**Background**

A company that rents four-rope camera systems to broadcasters needs the flying dolly: the unit that hangs from the ropes over a stadium and carries a camera on a stabilized pan, tilt and roll head. It already owns winches, console and ropes. It wants 12 dollies a year.

**Goals**

- Carry a 2/3-inch box camera (86 x 100 x 125 mm, 1.9 kg), its 225 mm zoom lens (1.95 kg) and 0.5 kg of accessories.
- Pan without end at 150 degrees/s, tilt from 50 degrees up to straight down at 100 degrees/s, and roll 40 degrees each way at 80 degrees/s, reaching each speed in half a second.
- Keep the horizon level while the winches speed up or brake at 1 m/s².
- Fly for 7 hours at a mean 70 W without a battery change.
- Cut the head's drives when the operator presses stop or the fibre link is lost.
- Let one rigger change the lens or camera at the pitch.

**Constraints**

- Four 3 mm aramid ropes, each pulling up to 785 N. Each swings 40 degrees to either side of its corner, and the plane of the ropes leans up to 30 degrees against the dolly.
- A fifth line brings a single-mode fibre.
- Batteries are the company's V-mount packs: 14.4 V, 150 Wh, 0.8 kg, 75 x 110 x 66 mm.
- The camera has two 3/8-16 UNC threads in its base. Lens accessories fit 15 mm rods at 60 mm centres.
- At most 22 kg ready to fly, and 1.2 m tall with the lens straight down.
- It flies over people: every part should have a second hold if a joint fails.
- It works outdoors, in rain.
- Parts and labour should stay under 25,000 euros, without camera and lens.
- The maker is a small machine shop. It has no carbon lay-up, and a dozen a year pays for no hard moulds.

The designer's answer:

**What the ropes do to the dolly**

At 22 kg and full pull the ropes rise only 216 / (4 x 785) = 0.07, or 4 degrees. With lower and unequal pulls their plane leans by up to 30 degrees, while the dolly must hang plumb. So a two-axis gimbal sits between ropes and camera. If its frame leans 30 degrees about both axes while a rope stays near level, the two meet at 41 + 4 = 45 degrees. That is the load case for the frame.

**A seesaw, not a pendulum**

The simple layout hangs everything under the gimbal. With the centre of mass 350 mm down it swings with a period of about 1.2 s, and each start of the winches shows in the picture. I put the batteries above the gimbal as a counterweight instead, and leave the centre of mass about 30 mm below it. The righting moment is 19 x 9.81 x 0.03 = 5.6 Nm per radian. With 6.5 kg about 0.4 m above and 9 kg about 0.35 m below, the inertia is near 2.1 kg·m² and the period about 4 s. The dolly leans no less at 1 m/s², but slowly enough for the head to correct. A rotary damper of 0.5 Nm on each gimbal axis calms it. Motors there would add mass and cost.

A drum of half the mass would need twice the arm, and the dolly would grow from 1.08 m to almost 1.5 m. So the drum stays heavy and close. About 0.7 kg of steel plates trims it, and the gimbal's hub can be shifted a little along the column.

The column is a 30 mm tube with a 4 mm wall. With the drum 0.4 m out it sways at about 19 Hz, far above the gimbal's motion. Its 22 mm bore takes the cables.

**Taking 785 N at a corner**

The rope frame is a flat square, 168 mm wide and 8 mm thick. A rope at 45 degrees pulls its anchor's lift pin out of plane with 555 N, 88 mm along the bar from the nearest bearing block screw. If one bar takes it all, the 16.5 x 8 mm beside that screw hole sees 555 x 88 x 6 / (16.5 x 64) = 278 MPa. Aluminium 7075 yields near 500 MPa, 6061 near 275. Over people I take 7075. At 6 mm thick the stress would reach 490 MPa.

Each rope winds round a 44 mm drum, so its knot carries only part of the pull. A knuckle on two crossed 6 mm pins lets the anchor follow the rope. A fifth anchor takes the fibre line. The ropes' tails tie neighbouring anchors together as a second hold.

Rubber buffers stop both gimbal axes at 35 degrees. The turning pan housing then passes the frame by only about 2 mm, and its cap has tapered corners for that.

**Pan without end**

About 9.3 kg turns, with an inertia near 0.13 kg·m². Reaching 150 degrees/s in 0.5 s takes 0.13 x 5.2 = 0.7 Nm, plus seal drag. A 68 mm frameless motor gives 1.1 Nm, peak 3.1, with no gear and no backlash. Two angular contact bearings carry the head. A slip ring with an optical channel sits inside the hollow shaft.

**Tilt in a 48 mm barrel**

Half a kilo added at the lens front, 0.2 m out, asks 1.0 Nm until the camera is slid back. Speeding up adds about 0.08 kg·m² x 3.5 rad/s² = 0.3 Nm. The 68 mm pan motor gives only 1.1 Nm, so a direct drive would need a barrel far wider than the yoke's 42 mm legs. A 25 mm motor with a 100:1 strain wave gear fits a 48 mm barrel and the cover on its end, and gives 2.4 Nm, peak 4.8. The gear is the limit: the motor's 0.06 Nm would make 6 Nm before losses, so the drive must cap its current.

The legs are springy, an estimated 1 mm per 100 N, and cannot hold a bearing preload between them. One bearing is fixed, and a wave washer presses the other against its carrier, inside its own barrel. A vane on the left stub stops the tilt at 61 degrees up and 111 down.

**Roll round the lens**

The camera turns in a ring of 147 mm bore on a thin four-point bearing. With its side trim the camera's corners sweep 141 mm, and its front enters the ring when slid fully forward. A geared motor drives the ring's 172 teeth by a split pinion of 26. The pinion's 0.3 Nm spring keeps the mesh free of play up to 0.3 x 172 / 26 = 2.0 Nm at the ring. Accessories 60 mm off the axis ask 0.3 Nm; the drive is rated 1.5 Nm.

**A yoke the shop can make**

Carbon is out. Milled from solid, the yoke needs a block of 242 x 76 x 311 mm, 15 kg, most of it chips. The cost aim settles it: a hollow sand casting in A356 with 3.5 mm walls in its arms, its bores and faces machined. The cores also make the cable ways. Sand casting asks for 1.5 degrees of draft from a parting in the middle plane.

Elsewhere the shapes follow the volume. Flat parts are cut from plate, blocks milled and shafts turned. The two tilt covers are sintered nylon, and the drum's hood is a 2 mm ASA shell drawn over a simple tool.

**Seven hours, and a sure stop**

Four packs hold 600 Wh: 8.6 h at 70 W, or 7.3 h if 85% is usable. Three would give 6.4 h at best. Two strings of two make 28.8 V. Two switches in series feed the motor rail, and either cuts all three drives. One servo board design serves all axes, which saves cost.

Power, data and fibre run down the column, through the slip ring and the yoke's arms. From the left tilt cap they hang in loops to the head. Gaskets, grommets, sealed bearings and drain holes are there against rain; the vented camera needs a rain cover, which isn't in the model yet.

**Building and changing things**

The gimbal goes together round the column first, then the anchors. The pan unit, tilt drive and roll frame are built on the bench and joined in the yoke. The flange on top of this head is then bonded and cross-screwed to the column; for service the head comes off at this flange's four M5 screws. Tray, battery rack and electronics follow on top, then camera, lens, batteries and hood.

Without the lens the centre of mass moves to (19 x 30 - 1.95 x 376) / 17 = -10 mm, above the gimbal, and a free dolly tips over. So the batteries must come out first. A rigger who forgets them could be struck, so each gimbal axis also has a lock. Its pin has two hardened 4 mm prongs, 31 mm apart on one handle. It goes through the right bearing block into the hub, or through the rear one into the pin block, with the dolly square to the frame. Two prongs make a couple and spare the small gimbal bearings; a single one would load them with its whole force.

With the camera off too, the centre of mass is at (19 x 30 - 3.85 x 376) / 15.15 = -58 mm, and at 35 degrees the dolly pulls with 4.9 Nm. A hand's 100 N on the drum, 0.4 m out, adds 40 Nm. Each prong then carries 44.9 / 0.031 = 1450 N, which bends it with 1450 x 1.5 / 6.3 = 345 MPa across the 3 mm gap; hardened steel bears that. A rubber ring on a prong keeps the pin in, and a red ribbon on the handle reminds the crew to pull it before the flight. The pins travel in the dolly's case and aren't drawn. The locked frame still rests on the ropes' pull alone, and how steady that is has to be tested.

**Check against the brief**

- Mass: met, 19 kg, or 19.5 with accessories, of 22.
- Height: met, 1.08 m of 1.2 with the lens straight down.
- Rope pull: met on paper for a single pull, 278 MPa in the frame against a yield near 500; a pull test is due. Repeated pulls aren't shown: the screw hole about doubles the stress at its edge, so the bar's fatigue life has to be worked out.
- Rope swing: met, with 47 degrees at three corners. The front right anchor gets there only once the fibre's anchor has swung aside. It does so by itself, as long as the fibre's pulley stands between the two right-hand corners: its line then never points further forward than the rope. At 40 degrees the rope points 5 degrees forward of sideways. The two swivel pins are 46 mm apart along the frame's side and 23 mm across it, so even parallel anchors lie 46 x cos 5 + 23 x sin 5 = 48 mm apart. Their lift pins reach 12 + 19 = 31 mm into that. The tails must be tied about 320 mm long for the edge of the field.
- Lean: met, 35 degrees of 30. The 2 mm gap stays open: a swing of 0.3 J presses a buffer in by 1.7 mm, which can bring the housing 1.7 x 80 / 45 = 3 mm nearer. The stops must act sooner or the cap be cut back.
- Ranges: met. Pan is endless, tilt 60 up and 110 down, roll 45 each way.
- Speeds: the torques suffice; speeds are to be tested.
- Accessories: met, 0.5 kg within each drive's rating.
- Level horizon: to be tested. Above about 1.5 Nm, 0.02 mm of play at the tilt gear's pins shows as 0.27 degrees in tilt; the output encoder reads it.
- Running time: not shown. Seven hours take 490 of the 600 Wh, or 82%, close to my assumed 85%; what cold and aged packs give has to be measured.
- Drive stop and rain: to be tested.
- Camera change: possible for one rigger, with the lock pins in and the batteries out first; to be tested.
- Second hold: missed. A wire ties the pan shaft to the gimbal plate and another holds the lens, but none can cross the endless pan. The drum, the batteries, the fibre's anchor, the outer gimbal pins and the tilt and roll joints have none either. Each rod and each stack of trim weights has two screws, as one alone would leave it without. Slack wires must tie drum to gimbal plate, plate to rope frame, yoke to roll frame, and roll frame to cradle; a catch ring on the pan cap must reach over a wider flange on the pan shaft. Each battery needs a strap, and the fibre's anchor a tail to the frame. The wires' strength in a drop and the ring's room under the leaning frame have to be worked out.
- Ropes, fibre, packs, camera threads and rods: met, they fit as given.
- Cost: not costed; quotes must be held against the 25,000 euros. The cast yoke, passive gimbal and shared servo board serve it.

The model below still lacks the added wires, straps and tail, the catch ring, the rain cover and the change to the stops or cap. All hold up its release.

design.py (build123d, millimetres) builds the pieces and their assembly, and ends with product, the parts list, where each made piece names the folder of its shop programs. Its other words: bodies: what moves as one, the first standing still; joins: how the copies of a body hold; joints: a tree, each at 0 in the pose drawn; stops: copies that meet at the end of a range; couples: gears, screws, belts and cables; cables: drawn only; order: each copy with the way it comes from, and how far; show: about six seconds of the product at work; stands: false if it is held, hung or bolted down; part_of: the larger machine; yearly: how many are made in a year; spec: the ratings, loads, sizes and flows of such a product; drives: what moves each axis; tools: tool points with their payload; unit: two parts of one bought reducer or screw; harnesses: wires and cables with their ends, holds and runs, cut to length; tolerances: datums, sizes and fits that matter, by piece. Part 1 of 4:

FILE: design.py
"""Flying dolly of a four-rope stadium camera: battery drum, rope gimbal and a stabilized pan, tilt and roll head."""
import math
from functools import cache

from build123d import *


def polar(r, angle):
    return (r * math.cos(math.radians(angle)), r * math.sin(math.radians(angle)))


def circle_of(r, count, first=0):
    return [polar(r, first + 360 * k / count) for k in range(count)]


def corners(x, y, about=(0, 0)):
    return [(about[0] + i * x, about[1] + j * y) for i, j in ((1, 1), (-1, 1), (-1, -1), (1, -1))]


def pair(x, y=0):
    return [(x, y), (-x, y)]


# Threads, holes and fits
PITCH = {2: 0.4, 2.5: 0.45, 3: 0.5, 4: 0.7, 5: 0.8, 6: 1.0, 8: 1.25}
CLEAR = {2: 2.4, 2.5: 2.9, 3: 3.4, 4: 4.5, 5: 5.5}
SINK = {3: 6.8, 4: 9.1}  # countersinks for ISO 10642
LEAD_IN = 0.5
SLIP = 0.04  # off a spigot or pin that slides in or is bonded
PRESS = 0.02  # off the seat of a bearing or dowel that is pressed in, N7
CLOSE = 0.02  # the play of a dowel in the piece that it locates, and of a hub on its shaft
LOCATE = 0.01  # off the spigots that centre the strain wave set
DOWEL_D, DOWEL_L = 3, 8
GASKET_T, GASKET_GAP = 1.5, 1  # closed-cell foam, free and as squeezed
PRINT_PLAY = 0.25  # a side, in a sintered cover
DRAFT = 1.5
# Bearings: bore, outside, width, outside of the inner ring
B684, B698, B6805, KA060 = (4, 9, 4, 5.6), (8, 19, 6, 11.5), (25, 37, 7, 28.8), (152.4, 165.1, 6.35, 157.2)

TILT_Z = 123.2
GIMBAL_UP, DRUM_UP = 376, 697
FRAME_LEAN, HEAD_DOWN, DRUM_TURN = 29, 6, 9
GIMBAL_SWING, TILT_UP, TILT_DOWN, ROLL_SWING = 35, 61, 111, 46  # to the buffers; the controller stops a degree short

# Rope frame and gimbal plate
FRAME_W, FRAME_WINDOW = 168, 136
FRAME_T = 8
FRAME_SWELL, SWELL_TOP, SWELL_FOOT = 5, 20, 32
WINDOW_RELIEF = 4  # at the window's corners, for the pan housing when both axes lean
FRAME_EYES, FRAME_HOLES = corners(50, 87), corners(75, 42)
PLATE_W, PLATE_WINDOW, PLATE_T = 128, (68, 78), 6
PLATE_BIG_HOLES, PLATE_SMALL_HOLES = corners(49, 47), corners(54.5, 9.5) + corners(54.5, 28.5)
PIVOT_H = 12  # gimbal axes over the plates
BLOCK_W, BLOCK_T, BLOCK_FOOT, BLOCK_R, BLOCK_SCREWS, BLOCK_GAP = 40, 12, 17.5, 13.5, 15, 3
LOCK_PRONGS, LOCK_HOLE, LOCK_DEPTH = pair(15.5, 1.5), 4.1, 10  # for the lock pins, which are in only while the dolly is worked on
PIN_BLOCK_T, PIN_BLOCK_TOP, PIN_BLOCK_AT = 22, 29, 59
OUTER_BLOCK_AT = 75
PIN_BLOCK_FACE = OUTER_BLOCK_AT - BLOCK_T / 2 - BLOCK_GAP
HUB_W, HUB_D, HUB_LOW, HUB_HIGH, HUB_LUG, HUB_SLIT = 64, 40, -14, 18, (20, 32), 1.5
HUB_SCREWS = [(26, -6), (26, 10)]
INNER_BLOCK_AT = HUB_W / 2 + BLOCK_GAP + BLOCK_T / 2
SPACER_L = BLOCK_GAP + BLOCK_T - B698[2]
PIN_PILOT, PIN_THREAD, PIN_COLLAR, PIN_TANG, PIN_FLATS = 3, 10, 2.5, 6, 6
# Four buffers of 200 N/mm are struck end on: a swing of 0.3 J or the mast without its camera presses one in by under 2
BUFFER_D, BUFFER_L, BUFFER_STUD, COLUMN_STOP_ARM, FRAME_STOP_ARM = 20, 15, 8, 45, 36
STOP_BAR_T, STOP_BAR_LOW, STOP_WING, STOP_BAR_SCREWS = 22, 18, 10, pair(13, 23.5)
DAMPER_D, DAMPER_L, DAMPER_EAR, DAMPER_SCREWS = 21, 14, 2, pair(10.5, -8)

# Rope anchors: place of the swivel pin, way of the corner plates, swivel and lift; the fifth takes the fibre cable
ANCHORS = [((-87, -87), -135, 7, -9), ((87, -87), -45, -9, -6), ((87, 87), 45, 1, 44), ((-87, 87), 135, 2, 41), ((110, -41), 0, -22, 13)]
CORNER_W, CORNER_BACK, CORNER_GAP, CORNER_NOSE, CHEEK_T, STRAP_T = 20, 27, 9, 40, 6, 4
SWIVEL_SWING, LIFT_SWING = 47, 97
CORNER_SCREWS = corners(4, 4.5, (-18.5, 0))
CLEVIS_D, CLEVIS_GRIP, CLEVIS_HEAD, CLEVIS_FLATS = 6, CHEEK_T + FRAME_T + STRAP_T, (10, 3), 8
CLEVIS_SHANK, CLEVIS_CHAMFER, CLEVIS_THREAD, CLEVIS_THREAD_L, CLEVIS_RELIEF = CLEVIS_GRIP, 0.1, 5, 10, (3.8, 1.5)
CLIP_HOLE, CLIP_AT = 1.6, CLEVIS_GRIP + 7.5
BUSH_D, BUSH_L, BUSH_FLANGE = 8, 3.5, (12, 1)  # two in each eye of a knuckle
KNUCKLE_D, KNUCKLE_L, TONGUE_T, KNUCKLE_WAIST = 16, 22, 5.4, (10.5, 14)
FORK_H, FORK_L, FORK_SLOT, FORK_SHOULDER, FORK_SCREWS = 14, 42, 9, 22, [(27.5, 0), (37, 0)]
RING_AT, RING_D, RING_BORE, ROPE_DRUM_D, ROPE_DRUM_W, THIMBLE_T = (95, 23), 49, 34, 44, 10, 3
RING_SCREWS = circle_of(19.5, 4, 45)
ROPE_D = 3

# Column and its flanges
COLUMN_D, COLUMN_WALL, COLUMN_FROM, COLUMN_TO = 30, 4, 310, 727
FLANGE_D, FLANGE_T, SLEEVE_D, SLEEVE_FLATS, SLEEVE_L, FLATS_FROM, CROSS_ROWS = 56, 5, 35, 34, 30, 10, (14, 23)
FLANGE_SCREWS, EYE_T = circle_of(23, 4, 45), 1.5
CROSS_WAYS = (0, 90, 180, 270)
STRAP_UP, STRAP_W = 532, 16

# Drum
HOOD_R, HOOD_H, HOOD_LEAN, HOOD_CORNER, HOOD_WALL, HOOD_TRIM = 178, 166, 4.5, 40, 2, 0.1
SEAM_WAY, SEAM_W, SEAM_DEPTH, SEAM_FLANK = -75, 13, 0.8, 20
TRAY_R, TRAY_RIM, TRAY_T, SPOKE_W, TRAY_HUB_R = 179, 16, 5, 20, 32
HOOD_KEY_WAY, HOOD_KEY_R, HOOD_NOTCH = 120, 175.5, 6
LUG_WAYS = [-90 + 60 * k for k in range(6)]
LUG_AT, LUG_SIZE, LUG_SCREWS = 169.8, (10, 18, 10), [(0, 5.5), (0, -5.5)]
POSTS, POST_D, POST_H = circle_of(46, 4), 12, 16
DECK_W, DECK_CORNER, DECK_T = 146, 30, 3
WALL_AT, WALL_W, WALL_H, WALL_T, WALL_SCREWS = 68, 70, 104, 6, 25
LOWER_DECK_Z = TRAY_T + POST_H
UPPER_DECK_Z = LOWER_DECK_Z + DECK_T + WALL_H
DECK_SCREWS = corners(WALL_AT, WALL_SCREWS) + corners(WALL_SCREWS, WALL_AT)
DOCK_SIZE, DOCK_SCREWS, BATTERY_SIZE = (70, 100, 14), corners(27, 34), (75, 110, 66)
SPOKE_WEIGHTS, SPOKE_WEIGHT_SIZE, SPOKE_WEIGHT_SCREWS = pair(76), (36, 24, 10), pair(10)
DECK_WEIGHTS, DECK_WEIGHT_SIZE, DECK_WEIGHT_BOLTS, DECK_STACK = pair(WALL_AT), (20, 100, 10), [(0, 41), (0, -41)], 2
DRUM_BOARD, DRUM_BOARD_HOLES, DRUM_BOARD_AT, BOARD_T, STANDOFF_L = (96, 46), corners(43, 18), 36, 1.6, 8
STANDOFFS = [(x, y + side * DRUM_BOARD_AT) for side in (1, -1) for x, y in DRUM_BOARD_HOLES]
CONVERTER_SIZE, CONVERTER_AT, CONVERTER_SCREWS = (60, 76, 24), (12, -22), [(-10, 7), (34, 7), (34, -7), (-10, -7)]
DECK_SLOT, DECK_SLOT_AT, FIBRE_HOLE_AT, SWITCH_AT, COLUMN_IMU_AT = (36, 22), (-38, 0), (20, -46), (-36, 36), (36, 36)
SENSE_LINES = "GND S_DRIVES S_TOP_A S_MID_A S_TOP_B S_MID_B S_TEMP_2 TEMP_1 S_TEMP_4 TEMP_3"  # from the power board to the control board
IMU_SIZE, IMU_SCREWS = (24, 22, 9), [(9, 8), (-9, -8)]

# Pan unit
PAN_W, PAN_CORNER, PAN_LOW, PAN_SEAM, PAN_TOP, PAN_ROOM = 76, 20, 200, 287, 305, 65
PAN_SCREWS, PAN_SPIGOT, PAN_COUNTERBORE, PAN_LID_T, PAN_LID_SCREWS = corners(27.5, 27.5), 7, 13, 3, corners(17, 32.5)
PAN_CROWN, PAN_TAPER, PAN_RIM = 75, 30, 1.5  # the cap's corners are tapered, and pass the rope frame by 2 with both gimbal axes on their stops
PAN_BEARINGS = (280, 293)
SHAFT_LOW, SHAFT_TOP, SHAFT_FLANGE, SHAFT_BORE, SHAFT_SEAT, SEAL_BORE = 232.5, 313, 7, 16, 22, 28
PAN_NUT_D, PAN_NUT_H, PAN_NUT_FLATS, PAN_PITCH = 36, 7.5, 32, 1
PAN_STATOR_D, PAN_STATOR_Z, PAN_STACK, PAN_ROTOR_D, PAN_LEADS_AT = 68, 245, 26, 42, (-24, -12)
KEY_W, KEY_L, KEY_SUNK = 3, 12, 1.4
ROTOR_NUT_Z, ROTOR_THREAD, ROTOR_THREAD_L, ENCODER_RING, SLIP_RING_SCREWS = 232, 20, 5.5, (32, 40, 5), circle_of(13.3, 3, 90)
SHIELD_Z, SHIELD_T = 238, 1.2
LEDGE_Y, LEDGE_Z, LEDGE_H, LEDGE_SCREWS, LEDGE_DOWELS = 22, 227, 9, pair(5, 26.5), pair(11.5, 25.5)
BRIDGE_T, PAN_HEAD_AT, PAN_HEAD_SIZE, PAN_HEAD_SCREWS, PAN_HEAD_PEGS, PEG_D = 3, (0, -25), (20, 9, 10), pair(3), pair(7.5), 2
BRIDGE_SLOT_L = 4  # for the bridge's second dowel, along the line of the two

# Yoke; rows of an arm along X: x, height, depth
ARM_Z, LEG_X, ARM_BEND, YOKE_WALL, ARM_FULLNESS = 224, 104, 27, 3.5, 3.2
ARM_ROWS = [(22, 42, 68), (30, 37, 63), (38, 30, 56), (46, 24, 49), (54, 22, 45), (62, 21, 43), (70, 20, 42)]
BARREL_D, BARREL_FROM, BARREL_TO, TILT_BEARING_X = 48, 91, 121, 94
DUCT_Z, DUCT_SLOT, DUCT_W, DUCT_TOP = 28, (16, 8), 24, 36
POD_Z, POD_H, POD_D, POD_FROM, POD_TO, POD_ROOM, POD_FLOOR = 102, 70, 46, 106, 120, (32, 62), 99.5
POD_SCREWS, LID_T = corners(19.5, 27), 2
SERVO_BOARD, SERVO_HOLES, POD_BOARD_X = (56, 29), pair(24.5), 102.5
CARRIER_SCREW_X = 107

# Tilt drive and encoder, along the axis from the yoke's middle
STUB_FROM, STUB_FLANGE, STUB_LAND, STUB_PILOT, STUB_SCREWS = 88, 1.5, 0.5, (5, 2.5), corners(5.5, 8)
FLEX_BOSS, FLEX_DOWELS, FLEX_DOWEL, FLEX_THREAD = (12.3, 2.7), pair(4.3), (2, 8), 10.5
DIAMOND_LAND, DIAMOND_W, DIAMOND_SHANK, DIAMOND_VENT = 0.6, 1.7, FLEX_DOWEL[1] - STUB_PILOT[1], 1.4  # the flexspline's dowels and their seats
CARRIER_FROM = TILT_BEARING_X + B6805[2]
STUB_TO = CARRIER_FROM + STUB_FLANGE
TILT_SPRING = 1.5  # a wave spring holds the left bearing against its carrier; the yoke's legs give to what the span is off
STUB_FIT = 0.01  # on the stubs' bearing seats, m5
VANE_R, VANE_W, VANE_TO, VANE_HUB, TILT_PAD, TILT_PAD_AT = 13.5, 5, 110.5, 9, (7, 2, 6), 9
TILT_MAGNET, MOTOR_MAGNET, MAGNET_PLAY = (6, 3, 2.5), (3, 3, 1.5), 0.05  # across, long, sunk in its pocket
SPLINE_D, SPLINE_W, SPLINE_TO, SPLINE_SCREWS, TILT_RATIO = 30, 4.5, 118, circle_of(12.75, 8, 22.5), 100  # strain wave set, size 8
COLLAR_D, COLLAR_TO, COVER_SCREW_X = 43, 128, 125.3
MOTOR_TUBE_D, MOTOR_TUBE_TO, MOTOR_BEARINGS = 33, 144, (121, 141)
TILT_STATOR_D, TILT_STATOR_X, TILT_STATOR_L, TILT_ROTOR_D, TILT_LEAD_X = 25, 126, 14, 15, 136
MOTOR_SHAFT_FROM, MOTOR_SHAFT_TO, MOTOR_SHAFT_SEAT, MOTOR_SHAFT_FLAT, WAVE_L = 110, 147.5, 8, 1.5, 7.5
BELL_TO, BELL_SCREWS, ENCODER_SCREWS, ENCODER_T = 150, circle_of(14.5, 4, 45), pair(8.5), 3
ENCODER_WEB, PRELOAD_GAP = (111, 115), 0.6
MOTOR_COVER_TO, MOTOR_COVER_END_D, CABLE_CAP_TO, COVER_WALL = 158, 38, 136, 1.6
CAP_OUTLET, CAP_STUDS, DRAIN_D = (130, 27), [(12, 25), (12, 12)], 2

# Roll frame and ring; X right, Y up, Z toward the lens
HEX_FLATS, ROLL_FRAME_T, ROLL_FRAME_BORE, FRONT_PLATE_T = 178, 30, 161.5, 3
MODULE, GEAR_TEETH, PINION_TEETH, BACKLASH, GEAR_Z, GEAR_W = 1, 172, 26, 0.05, -22, 6
ROLL_MOTOR_WAY = 137
ROLL_MOTOR_AT = polar(MODULE * (GEAR_TEETH + PINION_TEETH) / 2, ROLL_MOTOR_WAY)
BRACKET_W, BRACKET_H, BRACKET_WEB, BRACKET_SCREWS = 33, 20, 5, corners(12.5, 12.5)[:3]
BRACKET_TOES, BRACKET_DOWELS = 7, [(19.5, 12.5), (-12.5, -19.5)]
GEARMOTOR_D, GEARMOTOR_L, GEARMOTOR_PILOT, GEARMOTOR_SHAFT, GEARMOTOR_SCREWS = 32, 70, 14, 6, circle_of(10.5, 4, 45)
PINION_HUB, PINION_L, PINION_HALF = (14, 7), 14, 3.5
PLATE_SCREWS = [polar(85.5, 0), polar(85.5, 270)] + [spot for way in (9, 18, 30, 42, 54, 66, 78) for spot in corners(*polar(91 if way == 30 else 85.5, way))]
ROLL_BORE, ROLL_RING_D, ROLL_THREAD, ROLL_PITCH, ROLL_FRONT, ROLL_REGISTER, REGISTER_PLAY = 147, 157, 152, 1, 23, 1.5, 0.12
RING_NUT_D, RING_NUT_RIM, RING_NUT_H, NUT_SLOTS, NUT_SLOT_W, NUT_SLOT_DEPTH = 160, 164.6, 9, 6, 8, 3.5
SCALE_SIZE, SCALE_Z = (150, 156, 0.8), ROLL_FRONT + 0.3
ROLL_BEARING_Z, ROLL_NIP = ROLL_FRAME_T / 2 - KA060[2], 0.15  # the outer ring stands proud, so that the front plate clamps it
SADDLE_WAYS, SADDLE_ROWS = (-14, 14), (-9, 2)
ROLL_HEAD_SCREWS = [(-85.7, 5), (-85.7, -5)]
# Two bumpers behind the gear meet a post on the frame
ROLL_STOP_WAY, ROLL_STOP_W, ROLL_STOP_H, ROLL_STOP_RADII, ROLL_STOP_SCREWS = 330, 18, 15, (76, 88.5, 97), [(92.8, 5), (92.8, -5)]
BUMPER_R, BUMPER_D, BUMPER_L = 80.8, 12, 8
BUMPERS = [polar(BUMPER_R, ROLL_STOP_WAY + side * (ROLL_SWING + math.degrees(math.asin((ROLL_STOP_W + BUMPER_D) / 2 / BUMPER_R)))) for side in (-1, 1)]

# Cradle, camera and what it carries
CRADLE_W, CRADLE_BACK, CRADLE_FLOOR, CRADLE_TOP, CRADLE_UNDER = 52, -97, -62, -56, -71
DOVETAIL_W, DOVETAIL_ANGLE, DOVETAIL_PLAY, SLIDE_T, SLIDE_L, SLIDE_NOSE = 38, 60, 0.4, 8, 144, (5.5, 8)
JAW_Z, JAW_L, JAW_FROM, JAW_SCREWS_Y, JAW_SCREWS, JAW_GAP, JAW_HEEL = -46, 26, 16, -65.5, (-7, 7), 0.5, 2
CRADLE_IMU_Z = -69
CAMERA_SIZE, CAMERA_Z, CAMERA_SCREWS, CAMERA_THREAD = (86, 100, 125), -25, (-32, 18), (9.525, 25.4 / 16)  # 3/8-16 UNC
# The camera stands low against the trim weights and to the right against the lens's grip; cross slots trim the roll axis, the slide the tilt axis
CAMERA_X, CAMERA_Y, CAMERA_TRIM = 4, CRADLE_FLOOR + SLIDE_T + CAMERA_SIZE[1] / 2, 2.5
SLIDE_Z, SLIDE_BACK, SLIDE_FORWARD = CAMERA_Z - 38, 22, 12
CATCH_X, CATCH_Z, CATCH_GROOVE = -11.5, -89, (4.5, 3)  # a sprung pin in a closed groove ends the slide's travel both ways
CAMERA_SOCKETS, LENS_SOCKET = [(-8, -24), (-28, -24)], (-32, 38)
LENS_L, LENS_HOOD = 225, (102, 95, 36)
SADDLE_W, SADDLE_Y = 48, 56
RAIL_W, RAIL_FROM, RAIL_TO, RAIL_SCREWS, RAIL_STEPS = 15, 1, 62, (6, 16), (40, 48, 56)
RODS, ROD_D, ROD_FROM, ROD_L = pair(30, 60), 15, 26, 150  # 15 mm rods at 60 mm centres
ROD_BRIDGE_T, ROD_BRIDGE_W, ROD_BRIDGE_LOW, WEIGHT_Y, POST_W, POST_TOP = 20, 84, 49, 72, 18, 93
WEIGHT_SIZE, WEIGHT_STACK, WEIGHT_SCREW_X, TETHER_SCREWS = (25, 30, 5), 4, 16, pair(5.5, 66)
SCREW_ROWS = (5, -5)  # two screws for each rod and each stack of weights, so that one still holds if the other fails

# Box under the roll frame
BOX_SIZE, BOX_WALL, BOX_BOSS = (77, 130, 24), 2.5, 4
BOX_SCREWS, BOX_LID_SCREWS = corners(18, 4.5, (0, 4.5)), corners(34, 60.5)
SUPPLY_BOARD, SUPPLY_HOLES, SUPPLY_AT, ROLL_BOARD_AT = (64, 44), corners(28, 18), (0, -3), (0, -43)
GAP_PAD, GAP_PAD_AT = (20, 12), (10, 7.5)
TIE_MOUNT_H, SPLICE_SIZE = 3, (24, 5, 6)
SENDER_SIZE, SENDER_AT, SENDER_SCREWS, SENDER_SOCKETS, SENDER_PORT_D = (30, 32, 16.5), (-11.5, 45.5), pair(9), pair(7), 11.5

UP, DOWN = (Align.CENTER, Align.CENTER, Align.MIN), (Align.CENTER, Align.CENTER, Align.MAX)
OVER, UPWARD, DOWNWARD, SIDEWAYS = Rot(180, 0, 0), Rot(-90, 0, 0), Rot(90, 0, 0), Rot(0, 90, 0)


def top(z):
    return Plane.XY.offset(z)


def radial(way, r, z):
    """A place on a round wall, its Z pointing outward."""
    return Rot(0, 0, way) * Pos(r, 0, z) * Rot(0, 90, 0)


def drill(face, spots, d, depth):
    """Holes from a face downward, or upward for a negative depth."""
    with Locations(*[face * Pos(*spot) for spot in spots]):
        Cylinder(d / 2, abs(depth), align=DOWN if depth > 0 else UP, mode=Mode.SUBTRACT)


def tap(face, spots, d, depth):
    """Blind threads, drilled three pitches deeper."""
    drill(face, spots, d, depth)
    drill(face, spots, d - PITCH[d], depth + math.copysign(3 * PITCH[d], depth))


def sink(face, spots, d, mouth, way=1):
    """Cones of 90 degrees at the mouths of holes: countersinks and lead-ins."""
    wide, narrow = mouth / 2, d / 2 - 0.1
    with Locations(*[face * Pos(*spot) for spot in spots]):
        Cone(*(narrow, wide)[::way], wide - narrow, align=DOWN if way > 0 else UP, mode=Mode.SUBTRACT)


def half_section(profile):
    with BuildSketch(Plane.XZ) as sketch:
        Polygon(*profile, align=None)
    return sketch.sketch


def ring(bore, outside, height, z=0):
    revolve(half_section([(bore / 2, z), (outside / 2, z), (outside / 2, z + height), (bore / 2, z + height)]), Axis.Z)


def near(sketch, spots, within=1.0):
    return [v for v in sketch.vertices() if any(math.dist((v.X, v.Y), spot) < within for spot in spots)]


def gear_outline(teeth):
    """Involute teeth of 20 degrees, one of them on +X."""
    pitch = MODULE * teeth / 2
    base, root, tip = pitch * math.cos(math.radians(20)), pitch - 1.25 * MODULE, pitch + MODULE
    involute = lambda r: math.tan(math.acos(base / r)) - math.acos(base / r)
    half = lambda r: math.degrees((math.pi * MODULE / 2 - BACKLASH) / (2 * pitch) + involute(pitch) - involute(max(r, base)))
    start, step, edges = max(root, base), 360 / teeth, []
    for way in (k * step for k in range(teeth)):
        for side in (-1, 1):
            edges.append(Edge.make_three_point_arc(*[polar(r, way + side * half(r)) for r in (start, (start + tip) / 2, tip)]))
            if start > root:
                edges.append(Edge.make_line(polar(root, way + side * half(root)), polar(start, way + side * half(start))))
        edges.append(Edge.make_line(polar(tip, way - half(tip)), polar(tip, way + half(tip))))
        edges.append(Edge.make_line(polar(root, way + half(root)), polar(root, way + step - half(root))))
    return Face(Wire(edges))


MIDDLE = [(0, 0)]
CORNER_PLACES = [Pos(*at) * Rot(0, 0, way) for at, way, _, _ in ANCHORS]
PIVOT_SCREWS = corners(BLOCK_SCREWS, PIN_BLOCK_AT) + corners(INNER_BLOCK_AT, BLOCK_SCREWS)


# ---------------------------------------------------------------- rope gimbal

def make_rope_frame():
    edge, inner = FRAME_W / 2, FRAME_WINDOW / 2
    with BuildSketch() as window:
        Polygon((inner, 0), (inner, inner + WINDOW_RELIEF), (SWELL_TOP, inner), (-SWELL_TOP, inner), (-inner, inner + WINDOW_RELIEF), (-inner, 0), align=None)
        mirror(about=Plane.XZ)
        fillet(near(window, corners(inner, inner + WINDOW_RELIEF)), 10)
    with BuildPart() as part:
        with BuildSketch() as outline:
            Polygon((SWELL_FOOT, edge), (SWELL_TOP, edge + FRAME_SWELL), (-SWELL_TOP, edge + FRAME_SWELL), (-SWELL_FOOT, edge), align=None)
            mirror(about=Plane.XZ)
            RectangleRounded(FRAME_W, FRAME_W, 12)
            with Locations(*FRAME_EYES):
                Circle(8.5)
            with Locations(*[place * Pos(-CORNER_GAP, 0) for place in CORNER_PLACES]):
                Rectangle(CORNER_BACK, CORNER_W, align=(Align.MAX, Align.CENTER))
            roots = near(outline, FRAME_EYES, 9) + near(outline, [(edge, ANCHORS[4][0][1])], CORNER_W / 2 + 1) + near(outline, corners(SWELL_FOOT, edge))
            fillet([v for v in roots if abs(max(abs(v.X), abs(v.Y)) - edge) < 0.01], 6)
            add(window.sketch, mode=Mode.SUBTRACT)
        extrude(amount=FRAME_T, dir=(0, 0, 1))
        drill(top(FRAME_T), FRAME_EYES, 9, FRAME_T)
        drill(top(FRAME_T), FRAME_HOLES + corners(BLOCK_SCREWS, OUTER_BLOCK_AT), CLEAR[4], FRAME_T)
        for place in CORNER_PLACES:
            drill(place, CORNER_SCREWS, CLEAR[4], -FRAME_T)
    return part.part


def make_gimbal_plate():
    with BuildPart() as part:
        with BuildSketch():
            RectangleRounded(PLATE_W, PLATE_W, 8)
            RectangleRounded(*PLATE_WINDOW, 18, mode=Mode.SUBTRACT)
        extrude(amount=PLATE_T)
        drill(top(PLATE_T), PLATE_BIG_HOLES, 16, PLATE_T)
        drill(top(PLATE_T), PLATE_SMALL_HOLES, 13, PLATE_T)
        drill(top(PLATE_T), PIVOT_SCREWS, CLEAR[4], PLATE_T)
    return part.part


def corner_plate(thickness, screw_hole):
    with BuildPart() as part:
        with BuildSketch() as outline:
            Rectangle(CORNER_BACK, CORNER_W, align=(Align.MAX, Align.CENTER))
            fillet(outline.vertices().group_by(Axis.X)[0], 3)
            Circle(CORNER_W / 2)
            # Two flats on the nose stop the knuckle
            r, stop = CORNER_W / 2, CORNER_W / 2 * math.tan(math.radians(45 - CORNER_NOSE / 2))
            Polygon((0, -r), (stop, -r), polar(r, -CORNER_NOSE), polar(r, CORNER_NOSE), (stop, r), (0, r), align=None)
        extrude(amount=thickness)
        drill(top(thickness), CORNER_SCREWS, screw_hole, thickness)
        drill(top(thickness), MIDDLE, CLEVIS_D, thickness)
        sink(top(thickness), MIDDLE, CLEVIS_D, CLEVIS_D + 2 * LEAD_IN)
    return part.part


def make_corner_cheek():
    return corner_plate(CHEEK_T, 4)


def make_corner_strap():
    return corner_plate(STRAP_T, CLEAR[4])


def make_knuckle():
    """A toggle along X with two crossed tongues: the swivel pin stands along Z, the lift pin along Y."""
    reach = (TONGUE_T + KNUCKLE_D) / 2
    with BuildPart() as part:
        with BuildSketch():
            SlotCenterPoint((KNUCKLE_L / 2, 0), (KNUCKLE_L, 0), KNUCKLE_D)
            split(bisect_by=Plane.XZ)
        revolve(axis=Axis.X)
        with Locations(*[(KNUCKLE_WAIST[0], 0, side * reach) for side in (1, -1)]):
            Box(KNUCKLE_L, 2 * KNUCKLE_D, KNUCKLE_D, align=(Align.MAX, Align.CENTER, Align.CENTER), mode=Mode.SUBTRACT)
        with Locations(*[(KNUCKLE_WAIST[1], side * reach, 0) for side in (1, -1)]):
            Box(KNUCKLE_L, KNUCKLE_D, 2 * KNUCKLE_D, align=(Align.MIN, Align.CENTER, Align.CENTER), mode=Mode.SUBTRACT)
        drill(top(TONGUE_T), MIDDLE, BUSH_D, 2 * TONGUE_T)
        drill(Plane.XZ.offset(TONGUE_T), [(KNUCKLE_L, 0)], BUSH_D, 2 * TONGUE_T)
    return part.part


def make_rope_fork():
    """Along X from the lift pin, which stands along Z."""
    with BuildPart() as part:
        with BuildSketch():
            Rectangle(FORK_L, FORK_H, align=(Align.MIN, Align.CENTER))
            Circle(FORK_H / 2)
        extrude(amount=CLEVIS_GRIP / 2, both=True)
        with BuildSketch(Plane.XZ):
            SlotCenterPoint((0, 0), (FORK_SLOT, 0), FRAME_T)
            with Locations(*[(FORK_SHOULDER, side * ROPE_DRUM_W) for side in (1, -1)]):
                Rectangle(FORK_L, ROPE_DRUM_W, align=(Align.MIN, Align.CENTER))
        extrude(amount=FORK_H, both=True, mode=Mode.SUBTRACT)
        drill(top(CLEVIS_GRIP / 2), MIDDLE, CLEVIS_D, CLEVIS_GRIP)
        sink(top(CLEVIS_GRIP / 2), MIDDLE, CLEVIS_D, CLEVIS_D + 2 * LEAD_IN)
        drill(top(ROPE_DRUM_W / 2), FORK_SCREWS, CLEAR[4], ROPE_DRUM_W)
    return part.part


def make_thimble_cheek():
    heel = FORK_SHOULDER + 0.5
    with BuildPart() as part:
        with BuildSketch() as outline:
            Polygon((heel, -FORK_H / 2), (FORK_L, -FORK_H / 2), Vector(RING_AT) + Vector(polar(RING_D / 2, -84)), (RING_AT[0], FORK_H / 2), (heel, FORK_H / 2), align=None)
            with Locations(RING_AT):
                Circle(RING_D / 2)
            fillet([v for v in outline.vertices() if abs(v.Y - FORK_H / 2) < 0.01 and v.X > FORK_L], 36)
        extrude(amount=THIMBLE_T)
        drill(top(THIMBLE_T), [RING_AT], RING_BORE, THIMBLE_T)
        drill(Pos(*RING_AT), RING_SCREWS, 2.7, -THIMBLE_T)
        drill(top(THIMBLE_T), FORK_SCREWS, CLEAR[4], THIMBLE_T)
    return part.part


def make_rope_drum():
    with BuildPart() as part:
        ring(RING_BORE, ROPE_DRUM_D, ROPE_DRUM_W)
        drill(top(ROPE_DRUM_W), RING_SCREWS, 2.5, ROPE_DRUM_W)
    return part.part


def make_clevis_pin():
    """A shoulder bolt whose head bears on Z = 0; its lock nut seats on the shoulder as it meets the cheek, and a safety clip keeps the nut."""
    r, rim, high, thread, root = (CLEVIS_D - SLIP) / 2, CLEVIS_HEAD[0] / 2, CLEVIS_HEAD[1], CLEVIS_THREAD / 2, CLEVIS_RELIEF[0] / 2
    neck, tip = CLEVIS_SHANK + CLEVIS_RELIEF[1], CLEVIS_SHANK + CLEVIS_THREAD_L
    with BuildPart() as part:
        revolve(half_section([(0, -tip), (root, -tip), (thread, thread - root - tip), (thread, -neck), (root, -neck), (root, -CLEVIS_SHANK), (r - CLEVIS_CHAMFER, -CLEVIS_SHANK),
                              (r, CLEVIS_CHAMFER - CLEVIS_SHANK), (r, 0), (rim, 0), (rim, high - LEAD_IN), (rim - LEAD_IN, high), (0, high)]), Axis.Z)
        Box(4 * rim, CLEVIS_FLATS, 3 * tip, mode=Mode.INTERSECT)
        drill(radial(90, CLEVIS_D, -CLIP_AT), MIDDLE, CLIP_HOLE, 2 * CLEVIS_D)
    return part.part


BLOCK_SOLE = Plane.XZ.offset(PIVOT_H)


def make_bearing_block():
    """The gimbal axis is Z, the outer face Z = 0, and the sole faces -Y."""
    with BuildPart() as part:
        with BuildSketch() as outline:
            Circle(BLOCK_R)
            with Locations((0, -PIVOT_H)):
                Rectangle(BLOCK_W, BLOCK_FOOT, align=(Align.CENTER, Align.MIN))
                Rectangle(BLOCK_W, BLOCK_FOOT, align=(Align.CENTER, Align.MAX), mode=Mode.SUBTRACT)
            fillet(near(outline, pair(BLOCK_R, BLOCK_FOOT - PIVOT_H), 2), 4.5)
        extrude(amount=-BLOCK_T)
        drill(top(0), MIDDLE, B698[1] - PRESS, B698[2])
        sink(top(0), MIDDLE, B698[1], B698[1] + 2 * LEAD_IN)
        drill(top(0), MIDDLE, 16, BLOCK_T)
        drill(top(0), DAMPER_SCREWS, 2.5, BLOCK_T)
        drill(top(0), LOCK_PRONGS, LOCK_HOLE, BLOCK_T)
        tap(BLOCK_SOLE, pair(BLOCK_SCREWS, -BLOCK_T / 2), 4, 7.2)
    return part.part


def pin_seat(face, depth):
    """The pilot and M6 thread for a gimbal pin, and the holes for a lock pin beside it."""
    drill(face, LOCK_PRONGS, LOCK_HOLE, LOCK_DEPTH)
    drill(face, MIDDLE, 6, depth)
    drill(face, MIDDLE, B698[0], PIN_PILOT + 0.5)
    sink(face, MIDDLE, B698[0], B698[0] + 0.6)


# The buffers' seats, from a pin block's outer face: each faces what it meets at the end of the swing
COLUMN_STOP = Pos(0, 0, -PIN_BLOCK_FACE) * Rot(GIMBAL_SWING, 0, 0) * Pos(0, COLUMN_STOP_ARM, COLUMN_D / 2 + BUFFER_L) * OVER
FRAME_STOPS = [Rot(0, 0, side * GIMBAL_SWING) * Pos(side * FRAME_STOP_ARM, BUFFER_L - PIVOT_H, STOP_BAR_T / 2) * DOWNWARD for side in (1, -1)]


def make_pin_block():
    """Its inner face leans back, and carries the buffer that stops the column."""
    with BuildPart() as part:
        with BuildSketch():
            with Locations((0, -PIVOT_H)):
                Rectangle(HUB_D, PIVOT_H + PIN_BLOCK_TOP, align=(Align.CENTER, Align.MIN))
        extrude(amount=-PIN_BLOCK_T)
        with Locations(COLUMN_STOP):
            Box(2 * HUB_D, 2 * HUB_D, PIN_BLOCK_T, align=UP, mode=Mode.SUBTRACT)
        pin_seat(top(0), PIN_BLOCK_T)
        tap(COLUMN_STOP, MIDDLE, 6, BUFFER_STUD + 2)
        drill(top(0), STOP_BAR_SCREWS, 5, PIN_BLOCK_T)
        tap(BLOCK_SOLE, pair(BLOCK_SCREWS, PIN_BLOCK_AT - PIN_BLOCK_FACE), 4, 8)
    return part.part


def make_stop_bar():
    """Lies on the rear pin block; the buffers under its two wings come down on the rope frame."""
    with BuildPart() as part:
        with BuildSketch():
            with Locations(*[Rot(0, 0, side * GIMBAL_SWING) * Pos(0, BUFFER_L - PIVOT_H) for side in (1, -1)]):
                Rectangle(2 * FRAME_STOP_ARM + STOP_BAR_T, STOP_WING, align=(Align.CENTER, Align.MIN))
            with Locations((0, STOP_BAR_LOW)):
                Rectangle(HUB_D, PIN_BLOCK_TOP - STOP_BAR_LOW, align=(Align.CENTER, Align.MIN))
                Rectangle(FRAME_W, FRAME_W, align=(Align.CENTER, Align.MAX), mode=Mode.SUBTRACT)
        extrude(amount=STOP_BAR_T)
        fillet([edge for edge in part.edges().filter_by(Axis.Z) if abs(edge.center().Y - PIN_BLOCK_TOP) < 0.01], 8)
        drill(top(STOP_BAR_T), STOP_BAR_SCREWS, CLEAR[5], STOP_BAR_T)
        for seat in FRAME_STOPS:
            drill(seat, MIDDLE, 6, 2 * STOP_WING)
    return part.part


def make_gimbal_pin():
    """The collar bears on the inner ring at Z = 0."""
    r, seat = B698[0] / 2, B698[2]
    shank = seat + SPACER_L + PIN_PILOT
    tip, end = shank + PIN_THREAD, PIN_COLLAR + PIN_TANG
    with BuildPart() as part:
        revolve(half_section([(0, -tip), (2.3, -tip), (3, 0.7 - tip), (3, -shank - 2), (2.3, -shank - 2), (2.3, -shank), (r - 0.3, -shank), (r - SLIP / 2, 0.3 - shank),
                              (r - SLIP / 2, -seat - 1), (r, -seat), (r, 0), (5.5, 0), (5.5, PIN_COLLAR), (r, PIN_COLLAR), (r, end - LEAD_IN), (r - LEAD_IN, end), (0, end)]), Axis.Z)
        with Locations(*[(0, side * PIN_FLATS, PIN_COLLAR) for side in (1, -1)]):
            Box(3 * r, PIN_FLATS, PIN_TANG, align=UP, mode=Mode.SUBTRACT)
    return part.part


def make_gimbal_spacer():
    with BuildPart() as part:
        ring(B698[0] + 0.2, 11, SPACER_L)
    return part.part


HUB_FACES = [Plane((side * HUB_W / 2, 0, 0), x_dir=(0, side, 0), z_dir=(side, 0, 0)) for side in (1, -1)]


def make_hub():
    height = HUB_HIGH - HUB_LOW
    with BuildPart() as part:
        with BuildSketch(top(HUB_LOW)) as outline:
            Rectangle(HUB_W, HUB_D)
            Rectangle(*HUB_LUG, align=(Align.CENTER, Align.MIN))
            fillet(near(outline, pair(HUB_LUG[0] / 2, HUB_D / 2)), 6.5)
        extrude(amount=height)
        drill(top(HUB_HIGH), MIDDLE, COLUMN_D, height)
        sink(top(HUB_HIGH), MIDDLE, COLUMN_D, COLUMN_D + 2 * LEAD_IN)
        sink(top(HUB_LOW), MIDDLE, COLUMN_D, COLUMN_D + 2 * LEAD_IN, -1)
        Box(HUB_SLIT, HUB_LUG[1], 2 * height, align=(Align.CENTER, Align.MIN, Align.CENTER), mode=Mode.SUBTRACT)
        for face in HUB_FACES:
            pin_seat(face, HUB_W / 2)
        drill(Plane.YZ, HUB_SCREWS, 5, HUB_LUG[0])
        drill(Plane.YZ, HUB_SCREWS, CLEAR[5], -HUB_LUG[0])
        drill(Plane.YZ.offset(HUB_LUG[0] / 2 - 1), HUB_SCREWS, 10, -HUB_LUG[0])
    return part.part


# ---------------------------------------------------------------- column and drum

COLUMN_HOLES = [(way + turn, up - COLUMN_FROM) for row in CROSS_ROWS for turn, up in ((0, SHAFT_TOP + row), (DRUM_TURN, DRUM_UP + TRAY_T + FLANGE_T - row)) for way in CROSS_WAYS]
CROSS_SEATS = [radial(way, SLEEVE_FLATS / 2, row) for row in CROSS_ROWS for way in CROSS_WAYS]
LUG_PLACES = [Rot(0, 0, way) * Pos(LUG_AT, 0, TRAY_T) for way in LUG_WAYS]


def make_column():
    with BuildPart() as part:
        ring(COLUMN_D - 2 * COLUMN_WALL, COLUMN_D - SLIP, COLUMN_TO - COLUMN_FROM)
        for way, z in COLUMN_HOLES:
            drill(radial(way, COLUMN_D / 2 + 1, z), MIDDLE, 4, 2 * COLUMN_WALL)
    return part.part


def make_column_flange():
    bore, sleeve = COLUMN_D / 2, SLEEVE_D / 2
    with BuildPart() as part:
        revolve(half_section([(bore + LEAD_IN, 0), (FLANGE_D / 2, 0), (FLANGE_D / 2, FLANGE_T - LEAD_IN), (FLANGE_D / 2 - LEAD_IN, FLANGE_T), (sleeve, FLANGE_T),
                              (sleeve, SLEEVE_L - LEAD_IN), (sleeve - LEAD_IN, SLEEVE_L), (bore + LEAD_IN, SLEEVE_L), (bore, SLEEVE_L - LEAD_IN), (bore, LEAD_IN)]), Axis.Z)
        drill(top(FLANGE_T), FLANGE_SCREWS, CLEAR[5], FLANGE_T)
        with BuildSketch(top(FLATS_FROM)):  # four flats for the heads of the cross screws
            Circle(SLEEVE_D)
            Rectangle(SLEEVE_FLATS, SLEEVE_FLATS, mode=Mode.SUBTRACT)
        extrude(amount=SLEEVE_L, mode=Mode.SUBTRACT)
        for seat in CROSS_SEATS:
            drill(seat, MIDDLE, 4.2, 4)
    return part.part


def make_tray():
    with BuildSketch() as openings:
        Circle(TRAY_R - TRAY_RIM)
        Circle(TRAY_HUB_R, mode=Mode.SUBTRACT)
        Rectangle(2 * TRAY_R, SPOKE_W, mode=Mode.SUBTRACT)
        Rectangle(SPOKE_W, 2 * TRAY_R, mode=Mode.SUBTRACT)
        fillet(openings.vertices(), 12)
    with BuildPart() as part:
        Cylinder(TRAY_R, TRAY_T, align=UP)
        extrude(openings.sketch, TRAY_T, dir=(0, 0, 1), mode=Mode.SUBTRACT)
        drill(top(TRAY_T), MIDDLE, SLEEVE_D + 0.4, TRAY_T)
        drill(top(TRAY_T), FLANGE_SCREWS, CLEAR[5], TRAY_T)
        drill(top(TRAY_T), POSTS, CLEAR[4], TRAY_T)
        drill(top(TRAY_T), [polar(HOOD_KEY_R, HOOD_KEY_WAY)], 3, TRAY_T)
        for spot in SPOKE_WEIGHTS:
            drill(Pos(*spot), SPOKE_WEIGHT_SCREWS, CLEAR[4], -TRAY_T)
        for place in LUG_PLACES:
            drill(place, LUG_SCREWS, CLEAR[3], TRAY_T)
    return part.part


def hood_body(inset, below=0):
    """The dome with the sunk seam that runs right over it."""
    lean = math.tan(math.radians(HOOD_LEAN))
    r, h = HOOD_R - inset, HOOD_H - inset
    foot, crown = r + (below + 1) * lean, r - h * lean
    with BuildLine(Plane.XZ.rotated((0, 0, SEAM_WAY))) as seam:
        FilletPolyline((foot, -below - 1), (crown, h), (-crown, h), (-foot, -below - 1), radius=HOOD_CORNER + 0.5 - inset)
    path = seam.wire()
    with BuildPart() as part:
        with BuildSketch(Plane.XZ) as outline:
            Polygon((0, -below), (r + below * lean, -below), (crown, h), (0, h), align=None)
            fillet(near(outline, [(crown, h)]), HOOD_CORNER - inset)
        revolve(axis=Axis.Z)
        with BuildSketch(Plane(path @ 0, x_dir=polar(1, SEAM_WAY + 90), z_dir=path % 0)):
            Trapezoid(SEAM_W + 2 * SEAM_DEPTH / math.tan(math.radians(SEAM_FLANK)), 2 * SEAM_DEPTH, SEAM_FLANK)
        sweep(path=path, mode=Mode.SUBTRACT)
    return part.part


HOOD_KEY = radial(HOOD_KEY_WAY, HOOD_R, 0)
HOOD_SCREW_Z = LUG_SIZE[2] / 2
HOOD_SCREWS = [radial(way, HOOD_R + 0.2 - (HOOD_SCREW_Z - 3) * math.tan(math.radians(HOOD_LEAN)), HOOD_SCREW_Z) for way in LUG_WAYS]


def make_hood():
    """Its rim stands on the tray, and a notch over a screw head lines its holes up with the lugs."""
    with BuildPart() as part:
        add(hood_body(0, -HOOD_TRIM))
        add(hood_body(HOOD_WALL, 1), mode=Mode.SUBTRACT)
        for place in HOOD_SCREWS:
            drill(place, MIDDLE, CLEAR[3], 2 * HOOD_WALL)
        drill(HOOD_KEY, MIDDLE, HOOD_NOTCH, 2 * HOOD_WALL)
    return part.part


def make_hood_lug():
    with BuildPart() as part:
        with BuildSketch():
            RectangleRounded(*LUG_SIZE[:2], 2)
        extrude(amount=LUG_SIZE[2])
        drill(top(LUG_SIZE[2]), LUG_SCREWS, 3, LUG_SIZE[2])
        drill(radial(0, LUG_SIZE[0] / 2, LUG_SIZE[2] / 2), MIDDLE, 3, LUG_SIZE[0])
    return part.part


def make_deck_post():
    with BuildPart() as part:
        ring(4, POST_D, POST_H)
    return part.part


def deck_outline():
    with BuildSketch() as outline:
        Rectangle(DECK_W, DECK_W)
        chamfer(outline.vertices(), DECK_CORNER)
        fillet(outline.vertices(), 8)
        with Locations(*DECK_SCREWS):
            Circle(CLEAR[3] / 2, mode=Mode.SUBTRACT)
    return outline.sketch


def make_lower_deck():
    with BuildPart() as part:
        extrude(deck_outline(), DECK_T)
        drill(top(DECK_T), MIDDLE, COLUMN_D + 0.4, DECK_T)
        drill(top(DECK_T), POSTS, CLEAR[4], DECK_T)
        drill(top(DECK_T), [SWITCH_AT, FIBRE_HOLE_AT], 12.2, DECK_T)
        drill(Pos(*COLUMN_IMU_AT), IMU_SCREWS, 2.5, -DECK_T)
    return part.part


def make_upper_deck():
    with BuildPart() as part:
        extrude(deck_outline(), DECK_T)
        with BuildSketch():
            with Locations(DECK_SLOT_AT):
                SlotOverall(*DECK_SLOT)
        extrude(amount=DECK_T, mode=Mode.SUBTRACT)
        drill(top(DECK_T), STANDOFFS, 4.2, DECK_T)
        drill(top(DECK_T), CONVERTER_SCREWS, CLEAR[3], DECK_T)
        for spot in DECK_WEIGHTS:
            drill(Pos(*spot), DECK_WEIGHT_BOLTS, CLEAR[4], -DECK_T)
    return part.part


def make_battery_wall():
    """Y is up, and the dock lies on the face toward +Z."""
    with BuildPart() as part:
        with BuildSketch():
            Rectangle(WALL_W, WALL_H)
            RectangleRounded(38, 80, 10, mode=Mode.SUBTRACT)
        extrude(amount=WALL_T / 2, both=True)
        drill(top(WALL_T / 2), DOCK_SCREWS, 3, WALL_T)
        for side in (1, -1):
            tap(Plane.XZ.offset(side * WALL_H / 2), pair(WALL_SCREWS), 3, side * 8)
    return part.part


def make_spoke_weight():
    with BuildPart() as part:
        with BuildSketch():
            RectangleRounded(*SPOKE_WEIGHT_SIZE[:2], 3)
        extrude(amount=SPOKE_WEIGHT_SIZE[2])
        drill(top(0), SPOKE_WEIGHT_SCREWS, 4, -SPOKE_WEIGHT_SIZE[2])
    return part.part


def make_deck_weight():
    # Stacked until the drum balances the head, with the centre of mass about 30 under the gimbal
    with BuildPart() as part:
        with BuildSketch():
            RectangleRounded(*DECK_WEIGHT_SIZE[:2], 3)
        extrude(amount=DECK_WEIGHT_SIZE[2])
        drill(top(0), DECK_WEIGHT_BOLTS, CLEAR[4], -DECK_WEIGHT_SIZE[2])
        drill(top(0), [(0, WALL_SCREWS), (0, -WALL_SCREWS)], 8, -DECK_WEIGHT_SIZE[2])
    return part.part


# ---------------------------------------------------------------- pan unit and yoke

def drafted_outline(width, depth, corner):
    """A rounded rectangle whose sides lean in from the parting at Y = 0."""
    narrow = width / 2 - depth / 2 * math.tan(math.radians(DRAFT))
    with BuildSketch() as outline:
        Polygon((width / 2, 0), (narrow, depth / 2), (-narrow, depth / 2), (-width / 2, 0), (-narrow, -depth / 2), (narrow, -depth / 2), align=None)
        fillet([v for v in outline.vertices() if abs(v.Y) > 1], corner)
    return outline.sketch


def arm_section(place, thick, deep):
    """A full oval in two halves, which lean in from the parting."""
    lean, halves = math.tan(math.radians(DRAFT)) * deep / 2, []
    for side in (1, -1):
        points = []
        for way in range(0, 181, 15):
            c, s = polar(1, way)
            r = (abs(c) ** ARM_FULLNESS + abs(s) ** ARM_FULLNESS) ** (-1 / ARM_FULLNESS)
            points.append(Vector((thick / 2 - lean * r * s) * r * c, side * deep / 2 * r * s))
        halves.append(Edge.make_spline(points, [Vector(-lean, side * deep / 2).normalized(), Vector(-lean, -side * deep / 2).normalized()]))
    return place * Wire(halves)

@cache
def arm_body(wall, foot):
    """The right arm, from inside the pan housing round the shoulder and down the leg; with a wall, the room in it."""
    _, thick, deep = ARM_ROWS[-1]
    knee = Pos(LEG_X - ARM_BEND, 0, ARM_Z - ARM_BEND)
    rows = [(Pos(x, 0, ARM_Z) * Rot(0, 90, 0), t, d) for x, t, d in ARM_ROWS]
    rows += [(knee * Rot(0, turn, 0) * Pos(0, 0, ARM_BEND) * Rot(0, 90, 0), thick, deep) for turn in range(0, 91, 15)]
    rows += [(Pos(LEG_X, 0, z) * Rot(0, 180, 0), thick, deep) for z in (190, 182, 172, 160, 145, 125, 100, 75, 50, foot)]
    return Solid.make_loft([arm_section(place, t - 2 * wall, d - 2 * wall) for place, t, d in rows])


SIDES = [Rot(0, 0, 0), Rot(0, 0, 180)]


def across(x):
    """The plane across the tilt axis at x: its X runs aft, its Y up."""
    return Plane.YZ.offset(x)


def lug_body(outline, z, start, end, stock):
    """An outline drawn out along the tilt axis. Its inner end has draft; so has the outer one, where it carries stock."""
    lean = BARREL_D * math.tan(math.radians(DRAFT))
    outer = [(end + stock - lean, -BARREL_D), (end + stock, 0), (end + stock - lean, BARREL_D)] if stock else [(end, -BARREL_D), (end, BARREL_D)]
    with BuildPart() as part:
        with BuildSketch(top(z)):
            Polygon(*outer, (start + lean, BARREL_D), (start, 0), (start + lean, -BARREL_D), align=None)
        extrude(amount=POD_H, both=True)
        extrude(Pos(0, 0, z) * Rot(0, 90, 0) * outline, 2 * end, dir=(1, 0, 0), mode=Mode.INTERSECT)
    return part.part


@cache
def yoke_leg(stock=0):
    """The right arm with its tilt barrel, cable duct and board pod, solid."""
    with BuildSketch() as barrel:
        Circle(BARREL_D / 2)
    with BuildPart() as part:
        add(arm_body(0, 4))
        add(lug_body(barrel.sketch, 0, BARREL_FROM, BARREL_TO, stock))
        add(lug_body(drafted_outline(DUCT_W, DUCT_W, 7), DUCT_TOP - DUCT_W / 2, LEG_X + 2, BARREL_TO, stock))
        add(lug_body(drafted_outline(POD_H, POD_D, 5), POD_Z, POD_FROM, POD_TO, stock))
    return part.part


@cache
def leg_room(beyond=1, stock=0):
    """The cable way in the right arm and the room of its pod, less the board's two bosses."""
    with BuildPart() as part:
        add(arm_body(YOKE_WALL, DUCT_Z - 5))
        with BuildSketch(across(POD_FLOOR)):
            with Locations((0, POD_Z)):
                RectangleRounded(*POD_ROOM, 3)
        extrude(amount=POD_TO + beyond - POD_FLOOR)
        drill(across(POD_BOARD_X + stock), POD_BOSSES, 6.5, 10)
    return part.part


def pan_room(beyond=1, stock=0):
    """The cored room in the pan housing, less the ledge for the sensor bridge."""
    with BuildPart() as part:
        with Locations((0, 0, PAN_LOW - beyond)):
            Cylinder(PAN_ROOM / 2, PAN_SEAM - PAN_LOW + 2 * beyond, rotation=(0, 0, -90), align=UP)
        with Locations((0, LEDGE_Y, LEDGE_Z + LEDGE_H)):
            Box(PAN_W, PAN_W, LEDGE_H + stock, align=(Align.CENTER, Align.MIN, Align.MAX), mode=Mode.SUBTRACT)
    return part.part


POD_BOSSES = [(0, POD_Z + x) for x, _ in SERVO_HOLES]
TILT_ENDS = [side * Location(across(0)) for side in SIDES]
# Each carrier is held from behind and from below
CARRIER_WAYS = [(0, 270), (180, 270)]
CARRIER_SCREWS = [end * radial(way, BARREL_D / 2, CARRIER_SCREW_X) for end, ways in zip(TILT_ENDS, CARRIER_WAYS) for way in ways]


def make_yoke():
    with BuildPart() as part:
        extrude(Pos(0, 0, PAN_LOW) * drafted_outline(PAN_W, PAN_W, PAN_CORNER), PAN_SEAM - PAN_LOW, dir=(0, 0, 1))
        for side in SIDES:
            add(side * yoke_leg())
        add(pan_room(), mode=Mode.SUBTRACT)
        for side in SIDES:
            add(side * leg_room(), mode=Mode.SUBTRACT)
        drill(top(PAN_SEAM), MIDDLE, PAN_STATOR_D, PAN_SEAM - SHIELD_Z)
        sink(top(PAN_SEAM), MIDDLE, PAN_STATOR_D, PAN_STATOR_D + 2 * LEAD_IN)
        tap(top(PAN_SEAM), PAN_SCREWS, 4, 14)
        tap(top(PAN_LOW), PAN_LID_SCREWS, 3, -8)
        drill(top(LEDGE_Z), LEDGE_SCREWS, 3, -LEDGE_H)
        drill(top(LEDGE_Z), LEDGE_DOWELS, DOWEL_D - PRESS, -LEDGE_H)
        for end in TILT_ENDS:
            face = end * Pos(0, 0, BARREL_TO)
            drill(face, MIDDLE, B6805[1], BARREL_TO - TILT_BEARING_X)
            drill(face, MIDDLE, B6805[1] - 3, BARREL_TO - BARREL_FROM + 1)
            sink(face, MIDDLE, B6805[1], B6805[1] + 2 * LEAD_IN)
            with BuildSketch(Plane(face * Pos(0, DUCT_Z))):
                SlotOverall(*DUCT_SLOT)
            extrude(amount=LEG_X - BARREL_TO, mode=Mode.SUBTRACT)
            tap(end * Pos(0, POD_Z, POD_TO), POD_SCREWS, 2.5, 7)
            tap(end * Pos(0, 0, POD_BOARD_X), POD_BOSSES, 2.5, 5)
        for place in CARRIER_SCREWS:
            drill(place * Pos(0, 0, 1), MIDDLE, CLEAR[3], 8)
            sink(place * Pos(0, 0, 0.5), MIDDLE, CLEAR[3], SINK[3] + 1)
    return part.part


def make_pan_cap():
    """Z = 0 lies on the yoke."""
    height, (lower, upper) = PAN_TOP - PAN_SEAM, (z - PAN_SEAM for z in PAN_BEARINGS)
    with BuildPart() as part:
        extrude(drafted_outline(PAN_W, PAN_W, PAN_CORNER), height, dir=(0, 0, 1))
        crown, rim = PAN_CROWN / 2, height - PAN_RIM
        revolve(half_section([(0, 0), (crown + rim * math.tan(math.radians(PAN_TAPER)), 0), (crown, rim), (crown - PAN_RIM, height), (0, height)]), Axis.Z, mode=Mode.INTERSECT)
        Cylinder((PAN_STATOR_D - SLIP) / 2, PAN_SPIGOT, align=DOWN)
        chamfer(part.edges().group_by(Axis.Z)[0], LEAD_IN)
        drill(top(height), MIDDLE, B6805[1] - 3, height + PAN_SPIGOT)
        drill(top(height), MIDDLE, B6805[1] - PRESS, height - upper)
        drill(top(lower), MIDDLE, B6805[1] - PRESS, -B6805[2])
        sink(top(height), MIDDLE, B6805[1], B6805[1] + 2 * LEAD_IN)
        sink(top(lower), MIDDLE, B6805[1], B6805[1] + 2 * LEAD_IN, -1)
        drill(top(height), PAN_SCREWS, CLEAR[4], height)
        drill(top(height), PAN_SCREWS, 8, PAN_COUNTERBORE)
    return part.part


PAN_THREAD = (PAN_STATOR_Z + PAN_STACK - SHAFT_LOW, PAN_BEARINGS[0] - 1 - SHAFT_LOW)  # M25 x 1, from the shaft's foot
KEY_SEAT = radial(90, SHAFT_SEAT / 2 - KEY_SUNK, PAN_STATOR_Z + PAN_STACK / 2 - SHAFT_LOW)


def make_pan_shaft():
    bore, seat, journal, pilot = SHAFT_BORE / 2, (SHAFT_SEAT - CLOSE) / 2, B6805[0] / 2, COLUMN_D / 2
    (start, end), shoulder, length = PAN_THREAD, PAN_BEARINGS[1] + B6805[2] - SHAFT_LOW, SHAFT_TOP - SHAFT_LOW
    under, floor, foot, neck = length - SHAFT_FLANGE, COLUMN_FROM - SHAFT_LOW, ROTOR_THREAD / 2, ROTOR_THREAD_L + 2
    with BuildPart() as part:
        revolve(half_section([(bore + LEAD_IN, 0), (foot - 0.7, 0), (foot, 0.7), (foot, ROTOR_THREAD_L), (foot - 0.7, ROTOR_THREAD_L), (foot - 0.7, neck),
                              (seat - LEAD_IN, neck), (seat, neck + LEAD_IN), (seat, start), (journal - 0.7, start), (journal, start + 0.7), (journal, end),
                              (journal - 0.8, end), (journal - 0.8, end + 2), (journal, end + 2), (journal, shoulder), (SEAL_BORE / 2 - LEAD_IN, shoulder),
                              (SEAL_BORE / 2, shoulder + 1), (SEAL_BORE / 2, under), (FLANGE_D / 2, under), (FLANGE_D / 2, length), (pilot + LEAD_IN, length),
                              (pilot, length - LEAD_IN), (pilot, floor), (bore + 1, floor), (bore, floor - 1), (bore, LEAD_IN)]), Axis.Z)
        drill(top(length), FLANGE_SCREWS, 5, SHAFT_FLANGE)
        with BuildSketch(Plane(KEY_SEAT)):  # DIN 6885 A
            SlotOverall(KEY_L, KEY_W)
        extrude(amount=KEY_W, mode=Mode.SUBTRACT)
    return part.part


def make_pan_spacer():
    """Between the inner rings; its length sets the bearings' preload."""
    with BuildPart() as part:
        ring(B6805[0] + 0.2, B6805[3], PAN_BEARINGS[1] - PAN_BEARINGS[0] - B6805[2])
    return part.part


PAN_NUT_SCREW = radial(0, B6805[0] / 2 + 5, -4)


def make_pan_nut():
    """Its nose bears on the lower bearing's inner ring at Z = 0."""
    with BuildPart() as part:
        revolve(half_section([(B6805[0] / 2, 0), (B6805[0] / 2, -PAN_NUT_H), (PAN_NUT_D / 2, -PAN_NUT_H), (PAN_NUT_D / 2, -1), (B6805[3] / 2 - 0.2, -1), (B6805[3] / 2 - 0.2, 0)]), Axis.Z)
        Box(2 * PAN_NUT_D, PAN_NUT_FLATS, 3 * PAN_NUT_H, mode=Mode.INTERSECT)
        drill(PAN_NUT_SCREW * Pos(0, 0, 1), MIDDLE, 3, 8)
    return part.part


ROTOR_NUT_H, ROTOR_NUT_THREAD, ROTOR_NUT_FLATS = PAN_STATOR_Z - ROTOR_NUT_Z, ROTOR_THREAD_L + 1, 34


def make_rotor_nut():
    """Clamps the rotor and backs up the pan nut; it keeps the encoder ring away from the magnets, and its face at Z = 0 takes the slip ring."""
    seat, collar, nose = (ENCODER_RING[0] - SLIP) / 2, PAN_NUT_D / 2, SHAFT_SEAT / 2
    with BuildPart() as part:
        revolve(half_section([(ROTOR_THREAD / 2, 0), (seat - 0.3, 0), (seat, 0.3), (seat, ENCODER_RING[2]), (collar, ENCODER_RING[2]), (collar, ROTOR_NUT_H), (nose + 0.3, ROTOR_NUT_H),
                              (nose, ROTOR_NUT_H - 0.3), (nose, ROTOR_NUT_THREAD), (ROTOR_THREAD / 2, ROTOR_NUT_THREAD)]), Axis.Z)
        Box(2 * PAN_NUT_D, ROTOR_NUT_FLATS, 3 * ROTOR_NUT_H, mode=Mode.INTERSECT)
        tap(top(0), SLIP_RING_SCREWS, 2, -5)
    return part.part
